Hi, I'd like us to do a screw cap for the solvent waste bottles that stand under liquid chromatographs. Most labs poke the waste tubes through a hole in a lid, so the room smells, and the tubes get wound up or pulled out whenever a full bottle is changed. I want three tubes held in the cap, with air leaving only through a screw-in carbon filter that labs buy separately. Changing the bottle should take one person, no tools, and no undoing or twisting of the tubes. Plan on 5,000 a year.

It goes on GL45 necks to DIN 168-1: 44.3 to 45 mm over the thread, 4 mm pitch, 30 mm bore, 24 mm from rim to bottle shoulder. The filter has a GL14 neck, 13.8 mm over the thread with 2.5 mm pitch, and seals on its rim. The tubes are PTFE, usually two of 3.2 mm and one of 2.3 mm outside, and either size may go in any port. Labs also want to use their stock 1/4-28 flat-bottom fittings and blind plugs there. Finger-tight, about 0.2 N m, a tube should bear a 10 N pull. People tighten caps to between 2 and 3 N m.

The underside sees water, methanol, acetonitrile and ethanol for years, plus traces of whatever was in the samples. The cap also goes through a 95 °C washer with everything loosened. With the filter port plugged it should hold 100 mbar. Keep it within 60 mm across and 55 mm high without the filter, and under 60 g, since it hangs on the tubes during a change. We have moulding presses, lathes, mills, a toolroom, plastic welding and printing in house, and the usual suppliers for seals, springs, glass, sheet metal and bar stock.

The designer's answer:

**What must turn and what must stay still**

The neck needs nearly three turns of thread, and the tubes may not follow. A one-piece cap fails even if each tube swivels in its own port, because the three tubes still wind round each other. So the cap is split: a threaded collar turns, and an insert carrying every port stands still inside it.

The cap's clamping force comes from the torque. With friction of 0.2 on the thread and 0.1 under the collar's shoulder, it is T / (22 × 0.23 + 19 × 0.1 mm), or T / 7 mm. That gives about 290 N at 2 N m and 430 N at 3 N m. The other loads are 10 N on a tube and 0.2 N m on its fitting.

**Two materials, because of vapour and weight**

The insert faces the waste, so it is PTFE, which resists all the named solvents and nearly anything a sample could add. It is also slippery, which suits the swivel. A PTFE collar would creep in its thread and bring the cap to about 64 g, over the limit. ABS or polycarbonate would be attacked by acetonitrile splashes. The collar is polypropylene, which also bears the washer.

**Four ports inside a 33 mm body**

The insert must enter through the collar's thread, so its flange is 42 mm across. The body above it is 33 mm, which leaves a shoulder for the collar to push on. All passages must open inside the neck's 30 mm bore.

Four ports on one 22 mm circle don't fit: the filter port, 14.4 mm across at its relief, would break out of the body. With the filter in the centre, the tube ports need about 12 mm of radius to keep 1.5 mm of wall beside it. That leaves 1.3 mm outside them and room for a filter stem of less than 14 mm. Instead the filter port sits 7.2 mm off the axis, opposite the middle of three tube ports set 90 degrees apart on the 22 mm circle. Below the rounded top edge, the thinnest wall is then 2.1 mm outside the filter port, with about 2.7 mm between it and its neighbours. The 10 mm fitting heads have 5.6 mm between them for fingers.

**Sealing on the rim with a plastic that creeps**

A plain PTFE face seals well at first, then creeps and loses its load. A bare O-ring keeps its load, but FKM swells in methanol and acetonitrile. I use both. A PTFE lip 0.5 mm thick and 40 mm across lands on the rim, and a 33 × 2.5 mm FKM ring in the groove above springs it down and is screened by it.

Stretched onto its 34 mm groove floor, the cord is about 2.47 mm thick, and the 2 mm groove squeezes it by 19%. The rim then stops on solid PTFE between 30 and 34 mm across, so more torque doesn't squeeze the ring further. The ring takes an estimated 200 N. The rest bears on 201 mm² of land, at 0.4 MPa for 2 N m and 1.1 MPa for 3 N m.

When tight, the rim lies 19.5 mm above the collar's mouth. The bottle's shoulder is 24 mm below the rim, so the skirt clears it by 4.5 mm.

**Captive, yet free to spin**

A loose insert would drop out when the cap is lifted by its collar, and a retaining ring would be one more piece. A bead of 34.2 mm above the collar's 33.5 mm opening catches 0.35 mm a side. Between bead and flange the insert has 0.3 mm of end play, and its 33.2 mm journal has 0.3 mm on the diameter.

**Gripping two sizes of tube in one port**

Stock flat-bottom fittings settle the port: 1/4-28, tapped 7 mm deep, with a flat floor at 8.4 mm. A one-piece coned fitting would need a coned port, and flanged tube ends need a tool in every lab. So a hollow screw presses a separate ferrule. The base of the ferrule seals on the floor and its nose on the tube. One fitting serves both tubes; only the ferrule changes.

The fitting's 40 degree hollow cone closes the nose until the fitting's head stops on the insert's top, with its tip 0.3 mm short of the ferrule's base. This takes 0.65 mm of travel for the 3.2 mm tube and 1.15 mm for the 2.3 mm one, whose smaller circumference needs more pressure for the same pull. The small ferrule is 0.5 mm taller to allow for this. The ferrules are ETFE, which resists the solvents and, unlike PTFE, can be injection moulded.

At friction of 0.1, the fitting's torque is 0.72 mm times its push on the nose plus 0.87 mm times that under its wider head. At 0.2 N m, with an estimated 126 N on a small tube's nose, the head adds (200 - 126 × 0.72) / 0.87, or about 126 N, so the thread bears up to about 250 N. Over 4.3 mm of engaged thread that shears the PTFE at 250 / (π × 6.35 × 4.3), or 2.9 MPa.

**A filter seat without a gasket**

A loose gasket would sit in the vapour and get lost when filters are changed. The rim of the filter's neck lands instead on a 120 degree taper just below 9.6 mm deep, which drains into an 8 mm vent. The vent has no valve, so the bottle stays at room pressure.

**How each piece is made**

- **Collar:** injection moulded on an unscrewing core. The thread therefore runs right out to the ceiling, the outside has 1 degree of draft, and the walls run from about 1.7 to about 3.8 mm.
- **Insert:** turned from PTFE rod, since PTFE doesn't flow in an injection mould. The filter port is screw-cut in offset jaws, with its seat in the same set-up. The tube ports are drilled flat and tapped on the mill, with 1.4 mm of room under the tap. Their depth is held to 0.05 mm, since it sets the ferrules' travel.
- **Fittings:** 15,000 a year, injection moulded in the collar's polypropylene. Two slides form the thread and neck, and two pins meet at the bore's waist. The hollow cone lies in one piece of steel, free of parting lines.
- **Ferrules:** 15,000 a year in two sizes, injection moulded and parted at the top of the base. A flat on the base's side keeps the gate's scar off the port's wall.
- **O-ring:** bought in a stock size.

**Order of assembly**

1. Stretch the O-ring over the lip into its groove.
2. Warm the collar to 80 °C, which opens it by 33.5 × 60 × 0.00015, or 0.3 mm. Press the insert up through it until the bead snaps past, and check that it turns.
3. Drop in the ferrules, nose up, and start the fittings by hand.

**Check against the brief**

- **Neck:** met by its sizes, with 4.5 mm left under the skirt.
- **Size:** met. 54 mm of the allowed 60 mm across the band, and 45.7 mm of 55 mm high with the fittings just touching their ferrules.
- **Mass:** met by volume at about 48 g against 60 g. The insert is 34 g of it.
- **Bottle change without twisting:** to be tested. The collar spins freely when loose. In the last part of a turn, friction above and below the insert is similar, so the user should steady it by its body. With one hand on the bottle and one on the collar, though, none is left for that. A question for the buyer before release: may the tubes turn with the insert while the ring is squeezed, by about 0.47 / 4 or an eighth of a turn, if they turn back when the cap is loosened?
- **2 to 3 N m on the cap:** to be tested. At 3 N m the flange bends at (430 N × 1.9 mm - 200 N × 1.4 mm) / 160 mm³, or 3.4 MPa, and the collar's shoulder at 430 N × 3.7 mm / 148 mm³, or 11 MPa. Both are below yield when cold, but creep will decide.
- **10 N on a tube:** to be tested. I estimate 16 N for the 3.2 mm tube and 12 N for the 2.3 mm one, before creep. If friction is 0.2, the smaller needs about 126 N × 1.3 mm, or 0.16 N m, to reach its stop, so light fingers leave it short. Each 0.1 mm by which a port's floor sinks takes as much from the travel, and with it about 3 N from the large tube's pull and 1 N from the small one's.
- **0.2 N m on a fitting:** to be tested. A stop at the fitting's tip would push with 200 / 0.72 mm, or about 280 N, and have a ring of only 4.9 mm² on the ferrule's base. On a large tube the nose takes an estimated 75 N of the 280 N, so that ring would see 205 / 4.9, or 42 MPa, which is above the yield of common polypropylene and of ETFE. The port's PTFE floor would see 280 / 11.5 mm², or 24 MPa. Under the 10 mm head, which rubs further out, (200 - 75 × 0.72) / 0.87, or about 168 N, rests on 30.4 mm² of the insert's top, at 5.5 MPa, and pulls the fitting's neck at 168 / 15.4, or 11 MPa. Ferrule and floor carry only the nose's load: 75 / 11.5, or 6.5 MPa, with a large tube and 126 / 11.5, or 11 MPa, with a small one. PTFE creeps at that too, and the head can't follow it down, so the floor is the weak spot. Its sinking must be measured before release, and if it brings a tube's pull under 10 N, the ferrules need taller noses for more travel.
- **Either tube in any port:** the three ports are alike and take either ferrule, but the fit of the tubes isn't shown yet. The 3.2 mm tube has only 0.05 mm of room in the 3.25 mm bores of fitting and large ferrule, and the 2.3 mm one as little in the small ferrule's 2.35 mm bore, so these must be checked against the tolerances of tube and moulding, and opened if they bind.
- **Stock 1/4-28 parts:** to be tested. Thread and floor suit them, but a blind plug needs a plain tip of at least 1.4 mm, since the thread stops that far above the floor.
- **Filter:** the thread fits; the seal is to be tested. There are two conditions. The neck must be at least 10 mm long, and the stem under 16 mm across for the first 8 mm above the insert, or it meets the fitting heads.
- **Solvents:** met for the insert and ferrules. The FKM ring depends on the thin lip, so it needs a soak test, and a cut lip means a new insert.
- **100 mbar and the 95 °C washer:** to be tested. Collar and insert expand at similar rates, so the swivel should stay free.
- **Changing tubes:** the small ferrule may stay set on a thin-walled tube. It then comes out with the tube and is renewed.

design.py (build123d, millimetres) builds the pieces and their assembly, and ends with product, the parts list, where each made piece names the folder of its shop programs. Its other words: bodies: what moves as one, the first standing still; joins: how the copies of a body hold; joints: a tree, each at 0 in the pose drawn; holds_by: the pair that keeps a setting, or hand, or load; stops: copies that meet at the end of a range; order: each copy with the way it comes from, and how far; show: about six seconds of the product at work; comes_out: pulls right out; yearly: how many are made in a year; spec: the ratings, loads, sizes and flows of such a product.

FILE: design.py
"""GL45 solvent waste cap: a PTFE insert with three tube ports and a filter port swivels in a screw collar."""
from math import cos, radians, sin, tan

from build123d import *


# Collar
COLLAR_H = 27.5
BAND_D, BAND_H, BAND_DRAFT = 54, 5, 1
FACETS, FACET_DRAFT = 12, 1
CORNERS_D = 51  # across the corners, at the top
TOP_EDGE_R = 0.2
RIB_ROOT_W, RIB_PROUD, RIB_DROP, RIB_FLANK = 1.4, 0.3, 0.3, 55
SHOULDER_T, SHOULDER_R = 2.5, 0.6
OPENING_D, OPENING_LEAD, OPENING_RAMP = 33.5, 0.4, 12  # a slow ramp that spares the soft bead
GL45_D, GL45_PITCH = 45.3, 4  # GL45 cap thread to DIN 168-1
GL45_FROM = 6  # it runs from here right out to the ceiling, so that the core unscrews
MOUTH_D, MOUTH_H, MOUTH_LEAD = 47.4, 4, 0.6
DRAFT = 0.5  # of bores and knurls
CEILING_Z = COLLAR_H - SHOULDER_T

# Insert, from its lip upward
RING_BORE, RING_CORD = 33, 2.5  # O-ring that springs the lip
GROOVE_D, GROOVE_W, GROOVE_R = 34, 2, 0.3  # the neck's rim stops on the solid face inside it, at 20% squeeze
LIP_D, LIP_T, LIP_EDGE = 40, 0.5, 0.25  # seals on the rim and screens the O-ring from the vapour
FLANGE_D, FLANGE_T, FLANGE_EDGE = 42, 3, 0.4  # passes the crests of the GL45 thread
JOURNAL_D, END_PLAY = 33.2, 0.3
BODY_D, BODY_PROUD, BODY_EDGE_R = 33, 11, 1
BEAD_D, BEAD_LAND, BEAD_RAMP = 34.2, 0.7, 0.7
FLANGE_Z = LIP_T + GROOVE_W
FLANGE_TOP = FLANGE_Z + FLANGE_T
BEAD_Z = FLANGE_TOP + END_PLAY + SHOULDER_T
INSERT_H = BEAD_Z + BODY_PROUD

# Filter port: GL14 female thread to DIN 168-1
FILTER_R, FILTER_ANGLE = 7.2, 135
GL14_D, GL14_CORE, GL14_PITCH = 14.2, 12.5, 2.5
GL14_ROOT, GL14_FLANK = 1, 30  # straight flanks that clear the standard's round ridge
FILTER_MOUTH_D, FILTER_MOUTH_ANGLE = 14.3, 120
GL14_END, RELIEF_D = 8.5, 14.4  # the thread runs out into a ring groove of its own section
SEAT_DEPTH, SEAT_ANGLE, VENT_D = 9.6, 120, 8  # the rim of the filter's neck seals on this taper, which drains to the vent

# Tube ports: 1/4-28 UNF flat-bottom, which also take stock nuts, ferrules and blind plugs
PORT_R, PORT_ANGLES = 11, (-135, -45, 45)
UNF_D, UNF_PITCH, UNF_DRILL = 6.35, 0.907, 5.5
PORT_DEPTH, TAP_DEPTH, PORT_MOUTH_D, PASSAGE_D = 8.4, 7, 6.5, 3.3

# Fitting: a 1/4-28 flangeless nut, from its tip upward
FITTING_L = 12.7
TUBE_BORE, WAIST_Z = 3.25, 7.5  # the bore is drafted both ways from its waist
HEAD_D, HEAD_H, HEAD_EDGE = 10, 6, 0.5  # wide enough to stop on the insert's soft top
FLUTES, FLUTE_DEPTH = 36, 0.1
NECK_D, NECK_R = 5.5, 0.3
PILOT_D, CONE_D, THROAT_D, CONE_ANGLE = 5.3, 4.4, 3.36, 40  # the hollow cone in the tip closes the ferrule
THREAD_FROM, THREAD_TO = 1.4, 5.7

# Ferrules: one size for each tube, either in any port. The base seals on the port's floor, the nose on the tube;
# after its travel the fitting's head stops on the insert's top, so more torque doesn't crush the tube
FERRULE_D, STOP_GAP = 5.1, 0.3  # the base, and the room that the stopped fitting's tip leaves above it
STOP_H = PORT_DEPTH - (FITTING_L - HEAD_H)  # the stopped tip's height over the floor
NOSE_ROOT_D, NOSE_TIP_D = 4.4, 4.2
GATE_FLAT = 0.25  # keeps the gate's scar off the port's wall
FERRULE_LEAD_D, FERRULE_LEAD_ANGLE = 3.4, 120
LARGE = {"bore": 3.25, "travel": 0.65}  # for tube of 3.2 (1/8 inch)
SMALL = {"bore": 2.35, "travel": 1.15}  # for tube of 2.3
FERRULES = {"Large ferrule-1": LARGE, "Large ferrule-2": LARGE, "Small ferrule-1": SMALL}


def slope(angle):
    return tan(radians(angle))


def polar(radius, angle):
    return radius * cos(radians(angle)), radius * sin(radians(angle))


PILOT_Z = THREAD_FROM - (UNF_D - PILOT_D) / 2
PORTS = [polar(PORT_R, angle) for angle in PORT_ANGLES]
FILTER = polar(FILTER_R, FILTER_ANGLE)
INSERT_Z = COLLAR_H - BEAD_Z  # the bead lies on the shoulder
TOP_Z = INSERT_Z + INSERT_H
FLOOR_Z = TOP_Z - PORT_DEPTH
TIPS = [FLOOR_Z + STOP_H + size["travel"] for size in FERRULES.values()]  # where each fitting meets its ferrule's nose


def make_collar():
    corner_top = CORNERS_D / 2
    corner_foot = corner_top + (COLLAR_H - BAND_H) * slope(FACET_DRAFT)
    with BuildPart() as rib:
        for height, corner in ((BAND_H, corner_foot), (COLLAR_H - RIB_DROP, corner_top)):
            with BuildSketch(Plane.XY.offset(height)), Locations((0, corner)):
                Trapezoid(RIB_ROOT_W, 2 * RIB_PROUD, RIB_FLANK)
        loft()
    with BuildPart() as collar:
        # Band, faceted grip and corner ribs
        with BuildSketch():
            Circle(BAND_D / 2)
        extrude(amount=BAND_H, taper=BAND_DRAFT)
        with BuildSketch(Plane.XY.offset(BAND_H)):
            RegularPolygon(corner_foot, FACETS)
        extrude(amount=COLLAR_H - BAND_H, taper=FACET_DRAFT)
        fillet(collar.edges().group_by(Axis.Z)[-1], TOP_EDGE_R)
        with PolarLocations(0, FACETS):
            add(rib.part)
        # Mouth, thread, thrust face, and the opening with its lead-in for the bead
        with BuildSketch(Plane.XZ) as room:
            Polygon((0, 0), (MOUTH_D / 2 + MOUTH_LEAD, 0), (MOUTH_D / 2, MOUTH_LEAD),
                    (MOUTH_D / 2 - MOUTH_H * slope(BAND_DRAFT), MOUTH_H), (GL45_D / 2, GL45_FROM), (GL45_D / 2, CEILING_Z),
                    (OPENING_D / 2 + OPENING_LEAD, CEILING_Z),
                    (OPENING_D / 2 + SHOULDER_T * slope(DRAFT), CEILING_Z + OPENING_LEAD / slope(OPENING_RAMP)),
                    (OPENING_D / 2, COLLAR_H), (0, COLLAR_H), align=None)
            fillet(room.vertices().sort_by_distance((GL45_D / 2, CEILING_Z))[0], SHOULDER_R)
        revolve(axis=Axis.Z, mode=Mode.SUBTRACT)
    return collar.part


def filter_groove(root_d):
    """Corners of the GL14 groove's section."""
    inner = GL14_CORE / 2 - 0.1
    half = GL14_ROOT / 2 + (root_d / 2 - inner) * slope(GL14_FLANK)
    return (inner, -half), (root_d / 2, -GL14_ROOT / 2), (root_d / 2, GL14_ROOT / 2), (inner, half)


def filter_thread_turn():
    """One turn of the GL14 groove, rising from z = 0."""
    with BuildPart() as turn:
        with BuildLine():
            Helix(GL14_PITCH, GL14_PITCH, GL14_D / 2)
        with BuildSketch(Plane.XZ):
            Polygon(*filter_groove(GL14_D), align=None)
        sweep(is_frenet=True)
    return turn.part


def make_insert():
    groove = filter_thread_turn()
    with BuildPart() as insert:
        # Lip, O-ring groove, flange, journal, bead and body
        with BuildSketch(Plane.XZ) as section:
            groove_floor = [(GROOVE_D / 2, LIP_T), (GROOVE_D / 2, FLANGE_Z)]
            Polygon((0, 0), (LIP_D / 2 - LIP_EDGE, 0), (LIP_D / 2, LIP_EDGE), (LIP_D / 2, LIP_T), *groove_floor, (FLANGE_D / 2, FLANGE_Z),
                    (FLANGE_D / 2, FLANGE_TOP - FLANGE_EDGE), (FLANGE_D / 2 - FLANGE_EDGE, FLANGE_TOP),
                    (JOURNAL_D / 2, FLANGE_TOP), (JOURNAL_D / 2, BEAD_Z), (BEAD_D / 2, BEAD_Z), (BEAD_D / 2, BEAD_Z + BEAD_LAND),
                    (BODY_D / 2, BEAD_Z + BEAD_LAND + BEAD_RAMP), (BODY_D / 2, INSERT_H), (0, INSERT_H), align=None)
            fillet(section.vertices().sort_by_distance((BODY_D / 2, INSERT_H))[0], BODY_EDGE_R)
            fillet([section.vertices().sort_by_distance(corner)[0] for corner in groove_floor], GROOVE_R)
        revolve(axis=Axis.Z)
        # Tube ports
        with Locations(*[(x, y, INSERT_H) for x, y in PORTS]):
            CounterSinkHole(UNF_D / 2, PORT_MOUTH_D / 2, TAP_DEPTH, 90)
            Hole(UNF_DRILL / 2, PORT_DEPTH)
            Hole(PASSAGE_D / 2)
        # Filter port: core, seat, vent, thread and relief
        with Locations((*FILTER, INSERT_H)):
            CounterSinkHole(GL14_CORE / 2, FILTER_MOUTH_D / 2, SEAT_DEPTH, FILTER_MOUTH_ANGLE)
            with Locations((0, 0, -SEAT_DEPTH)):
                CounterSinkHole(VENT_D / 2, GL14_CORE / 2, INSERT_H, SEAT_ANGLE)
            for turn in range(int(GL14_END / GL14_PITCH) + 1):
                with Locations(Location((0, 0, turn * GL14_PITCH - GL14_END), -360 * GL14_END / GL14_PITCH)):
                    add(groove, mode=Mode.SUBTRACT)
        run_out = (*FILTER, INSERT_H - GL14_END)
        with BuildSketch(Plane(run_out, x_dir=(1, 0, 0), z_dir=(0, -1, 0))):
            Polygon(*filter_groove(RELIEF_D), align=None)
        revolve(axis=Axis(run_out, (0, 0, 1)), mode=Mode.SUBTRACT)
    return insert.part


def make_fitting():
    head_z = FITTING_L - HEAD_H
    head_top = HEAD_D / 2 - HEAD_H * slope(DRAFT)
    throat_z = (CONE_D - THROAT_D) / 2 / slope(CONE_ANGLE / 2)
    neck_z = THREAD_TO + (UNF_D - NECK_D) / 2
    with BuildPart() as fitting:
        # Hollow cone, pilot, thread, neck and head round the tube's bore
        with BuildSketch(Plane.XZ) as section:
            Polygon((TUBE_BORE / 2, WAIST_Z), (THROAT_D / 2, throat_z), (CONE_D / 2, 0), (PILOT_D / 2, 0), (PILOT_D / 2, PILOT_Z),
                    (UNF_D / 2, THREAD_FROM), (UNF_D / 2, THREAD_TO), (NECK_D / 2, neck_z), (NECK_D / 2, head_z),
                    (HEAD_D / 2 - HEAD_EDGE, head_z), (HEAD_D / 2, head_z + HEAD_EDGE),
                    (head_top, FITTING_L - HEAD_EDGE), (head_top - HEAD_EDGE, FITTING_L),
                    (TUBE_BORE / 2 + (FITTING_L - WAIST_Z) * slope(DRAFT), FITTING_L), align=None)
            fillet([section.vertices().sort_by_distance((NECK_D / 2, z))[0] for z in (neck_z, head_z)], NECK_R)
        revolve(axis=Axis.Z)
        # Straight knurl of 120 degree flutes
        with BuildSketch(Plane.XY.offset(FITTING_L)):
            with PolarLocations(head_top + 2 * FLUTE_DEPTH, FLUTES):
                RegularPolygon(3 * FLUTE_DEPTH, 6)
        extrude(amount=-HEAD_H, taper=DRAFT, mode=Mode.SUBTRACT)
    return fitting.part


def make_ferrule(bore, travel):
    base_h = STOP_H - STOP_GAP
    height = STOP_H + travel + (CONE_D - NOSE_TIP_D) / 2 / slope(CONE_ANGLE / 2)
    with BuildPart() as ferrule:
        # Base and nose, the bore with its lead-in for the tube, and the flat
        with BuildSketch(Plane.XZ):
            Polygon((0, 0), (FERRULE_D / 2, 0), (FERRULE_D / 2, base_h), (NOSE_ROOT_D / 2, base_h),
                    (NOSE_TIP_D / 2, height), (0, height), align=None)
        revolve(axis=Axis.Z)
        with Locations((0, 0, height)):
            CounterSinkHole(bore / 2, FERRULE_LEAD_D / 2, height, FERRULE_LEAD_ANGLE)
        split(bisect_by=Plane.XZ.offset(GATE_FLAT - FERRULE_D / 2))
    return ferrule.part


def make_large_ferrule():
    return make_ferrule(**LARGE)


def make_small_ferrule():
    return make_ferrule(**SMALL)


def make_o_ring():
    # Drawn free; fitted, it is stretched 3%, and bows the lip until the rim lays that flat again
    with BuildPart() as ring:
        Torus((RING_BORE + RING_CORD) / 2, RING_CORD / 2)
    return ring.part


if __name__ == "__main__":
    fitting, large_ferrule = make_fitting(), make_large_ferrule()
    assembly = Compound(children=[
        Location((0, 0, 0)) * make_collar(),  # Collar-1
        Location((0, 0, INSERT_Z)) * make_insert(),  # Insert-1
        Location((0, 0, INSERT_Z + LIP_T + GROOVE_W / 2)) * make_o_ring(),  # O-ring-1
        *[Location((x, y, FLOOR_Z)) * large_ferrule for x, y in PORTS[:2]],  # Large ferrule
        Location((*PORTS[2], FLOOR_Z)) * make_small_ferrule(),  # Small ferrule-1
        *[Location((x, y, tip)) * fitting for tip, (x, y) in zip(TIPS, PORTS)],  # Fitting
    ])

PURPLE = "#9249be plastic"
UP = [0, 0, 1]
FITTINGS = ["Fitting-1", "Fitting-2", "Fitting-3"]
LOOSE = 540  # a fitting's turn from its first touch on the ferrule
TIGHT = [-round(360 * size["travel"] / UNF_PITCH) for size in FERRULES.values()]
UNSCREWED = [round(360 * (TOP_Z - tip - THREAD_FROM) / UNF_PITCH) for tip in TIPS]
ON_FACET = [*polar(CORNERS_D / 2 * cos(radians(180 / FACETS)), 180 / FACETS), (BAND_H + COLLAR_H) / 2]
ON_KNURL = [[x - HEAD_D / 2, y, tip + FITTING_L - HEAD_H / 2] for tip, (x, y) in zip(TIPS, PORTS)]

product = {
    "name": "GL45 solvent waste cap with three tube ports",
    "yearly": 5000,
    "pieces": {
        "Collar": {"folder": "collar", "material": "PP", "finish": PURPLE,
                   "threads": [{"male": False, "d": GL45_D, "pitch": GL45_PITCH, "from": [0, 0, GL45_FROM], "to": [0, 0, CEILING_Z]}]},
        "Insert": {"folder": "insert", "material": "PTFE", "finish": "white plastic",
                   "threads": [{"male": False, "d": UNF_D, "pitch": UNF_PITCH, "from": [x, y, INSERT_H], "to": [x, y, INSERT_H - TAP_DEPTH]} for x, y in PORTS]
                   + [{"male": False, "d": GL14_D, "pitch": GL14_PITCH, "from": [*FILTER, INSERT_H], "to": [*FILTER, INSERT_H - GL14_END]}]},
        "Fitting": {"folder": "fitting", "material": "PP", "finish": PURPLE,
                    "threads": [{"male": True, "d": UNF_D, "pitch": UNF_PITCH, "from": [0, 0, THREAD_FROM], "to": [0, 0, THREAD_TO]}]},
        "Large ferrule": {"folder": "large_ferrule", "material": "ETFE", "finish": "white plastic"},
        "Small ferrule": {"folder": "small_ferrule", "material": "ETFE", "finish": "grey plastic"},
        "O-ring": {"bought": f"ORING {RING_BORE}x{RING_CORD}", "material": "rubber FKM"},
    },
    "bodies": {"insert": ["Insert-1", "O-ring-1", *FERRULES], "collar": ["Collar-1"], **{copy.lower(): [copy] for copy in FITTINGS}},
    "joints": [{"name": "swivel", "type": "hinge", "on": "insert", "moves": "collar", "at": [0, 0, COLLAR_H], "axis": UP}]
    # Below 0 the fitting closes the ferrule's nose, which is drawn open
    + [{"name": copy.lower(), "type": "screw", "on": "insert", "moves": copy.lower(), "at": [x, y, TOP_Z], "axis": UP, "pitch": UNF_PITCH,
        "range": [tight, free], "comes_out": True, "holds_by": [copy, ferrule]}
       for copy, ferrule, tight, free, (x, y) in zip(FITTINGS, FERRULES, TIGHT, UNSCREWED, PORTS)],
    "stops": [{"joint": copy.lower(), "at": tight, "between": [copy, "Insert-1"]} for copy, tight in zip(FITTINGS, TIGHT)],
    "joins": [["Insert-1", "Collar-1", "snap"]],  # pressed together once, with the collar warm; the bead keeps them captive but free to turn
    "order": [{"put": ["Insert-1"]}, {"put": ["O-ring-1"], "from": [0, 0, -1], "travel": 5},
              {"put": ["Collar-1"], "from": UP, "travel": 40}, {"put": [*FERRULES], "from": UP, "travel": 12},
              {"put": FITTINGS, "from": UP, "travel": 12}],  # the fittings are screwed in
    "show": [{"move": {"swivel": -360}, "seconds": 2.5},
             {"move": {copy.lower(): free * 0.7 for copy, free in zip(FITTINGS, UNSCREWED)}, "seconds": 1.8},
             {"move": {copy.lower(): 0 for copy in FITTINGS}, "seconds": 1.8}],
    "spec": {
        "size": [BAND_D, BAND_D, max(TIPS) + FITTING_L], "grams": 48,
        "mates": [["Collar-1", "GL45 cap"], ["Insert-1", "GL14 cap"], ["Insert-1", "1/4-28 port"], ["Fitting-1", "1/4-28 fitting"]],
        "wetted": ["Insert-1", *FERRULES], "meets": ["water", "ethanol", "methanol", "acetonitrile"],
        "range_c": [0, 110], "celsius": [0, 110],
        "bar": 0.1,  # the leak test; in use the cap is vented
        # The solvent runs inside the user's tubes, which pass through these bores
        "flows": [{"of": "air", "bar": 0.1, "in": [*FILTER, INSERT_Z + 1], "out": [*FILTER, TOP_Z - 1], "bore": VENT_D}]
        + [{"of": "solvent", "bar": 0.1, "in": [x, y, tip + FITTING_L - 1], "out": [x, y, INSERT_Z + 1], "bore": size["bore"]}
           for size, tip, (x, y) in zip(FERRULES.values(), TIPS, PORTS)],
        "loads": [{"on": "Fitting-1", "newtons": 10, "way": UP}, {"joint": "fitting-1", "newton_metres": 0.2}],
        "acts": [
            {"act": "swivel the collar round the insert", "joint": "swivel", "from": 0, "to": 360, "grip": "Collar-1", "at": ON_FACET,
             "hold": "Insert-1", "by": [["Collar-1", "Insert-1"]], "curve": [[0, 0.2], [360, 0.2]], "source": "worked"},
            {"act": "screw cap on", "mate": "GL45 neck", "from": 0, "to": 990, "grip": "Collar-1", "at": ON_FACET,
             "by": ["O-ring-1", ["Collar-1", "Insert-1"]], "curve": [[0, 20], [940, 20], [965, 550], [985, 1400], [990, 2000]], "source": "worked"},
            {"act": "push tube through fitting", "mate": "PTFE tube 3.175 mm", "from": 0, "to": 60, "at": [*PORTS[0], TIPS[0] + FITTING_L],
             "hold": "Insert-1", "by": ["Fitting-1", "curl of the tube"], "curve": [[0, 0], [FITTING_L, 2], [60, 2]], "source": "usual value"},
            {"act": "fitting nut tighten", "joint": "fitting-1", "from": LOOSE, "to": TIGHT[0], "grip": "Fitting-1", "at": ON_KNURL[0],
             "hold": "Insert-1", "by": [["Fitting-1", "Large ferrule-1"], ["Fitting-1", "Insert-1"]],
             "curve": [[LOOSE, 5], [0, 5], [TIGHT[0] + 20, 90], [TIGHT[0], 150]], "source": "worked"},
            {"act": "fitting nut tighten on a 2.3 tube", "joint": "fitting-3", "from": LOOSE, "to": TIGHT[2], "grip": "Fitting-3", "at": ON_KNURL[2],
             "hold": "Insert-1", "by": [["Fitting-3", "Small ferrule-1"], ["Fitting-3", "Insert-1"]],
             "curve": [[LOOSE, 5], [0, 5], [TIGHT[2] + 20, 150], [TIGHT[2], 200]], "source": "worked"},
            {"act": "screw in exhaust filter", "mate": "GL14 neck of the exhaust filter", "from": 0, "to": 1420, "at": [*FILTER, TOP_Z],
             "hold": "Insert-1", "by": ["Insert-1"], "curve": [[0, 10], [1400, 10], [1420, 400]], "source": "usual value"},
            {"act": "screw cap off", "mate": "GL45 neck", "from": 990, "to": 0, "grip": "Collar-1", "at": ON_FACET,
             "by": ["O-ring-1", ["Collar-1", "Insert-1"]], "curve": [[990, 1000], [965, 350], [940, 20], [0, 20]], "source": "usual value"},
            {"act": "lift", "mate": "GL45 neck", "from": 0, "to": 70, "grip": "Collar-1", "at": ON_FACET,
             "by": ["weight"], "curve": [[0, 0.5], [70, 0.5]], "source": "worked"},
            {"act": "fitting nut loosen", "joint": "fitting-1", "from": TIGHT[0], "to": LOOSE, "grip": "Fitting-1", "at": ON_KNURL[0],
             "hold": "Insert-1", "by": [["Fitting-1", "Large ferrule-1"], ["Fitting-1", "Insert-1"]],
             "curve": [[TIGHT[0], 100], [TIGHT[0] + 20, 45], [TIGHT[0] + 140, 5], [LOOSE, 5]], "source": "worked"},
        ],
    },
}
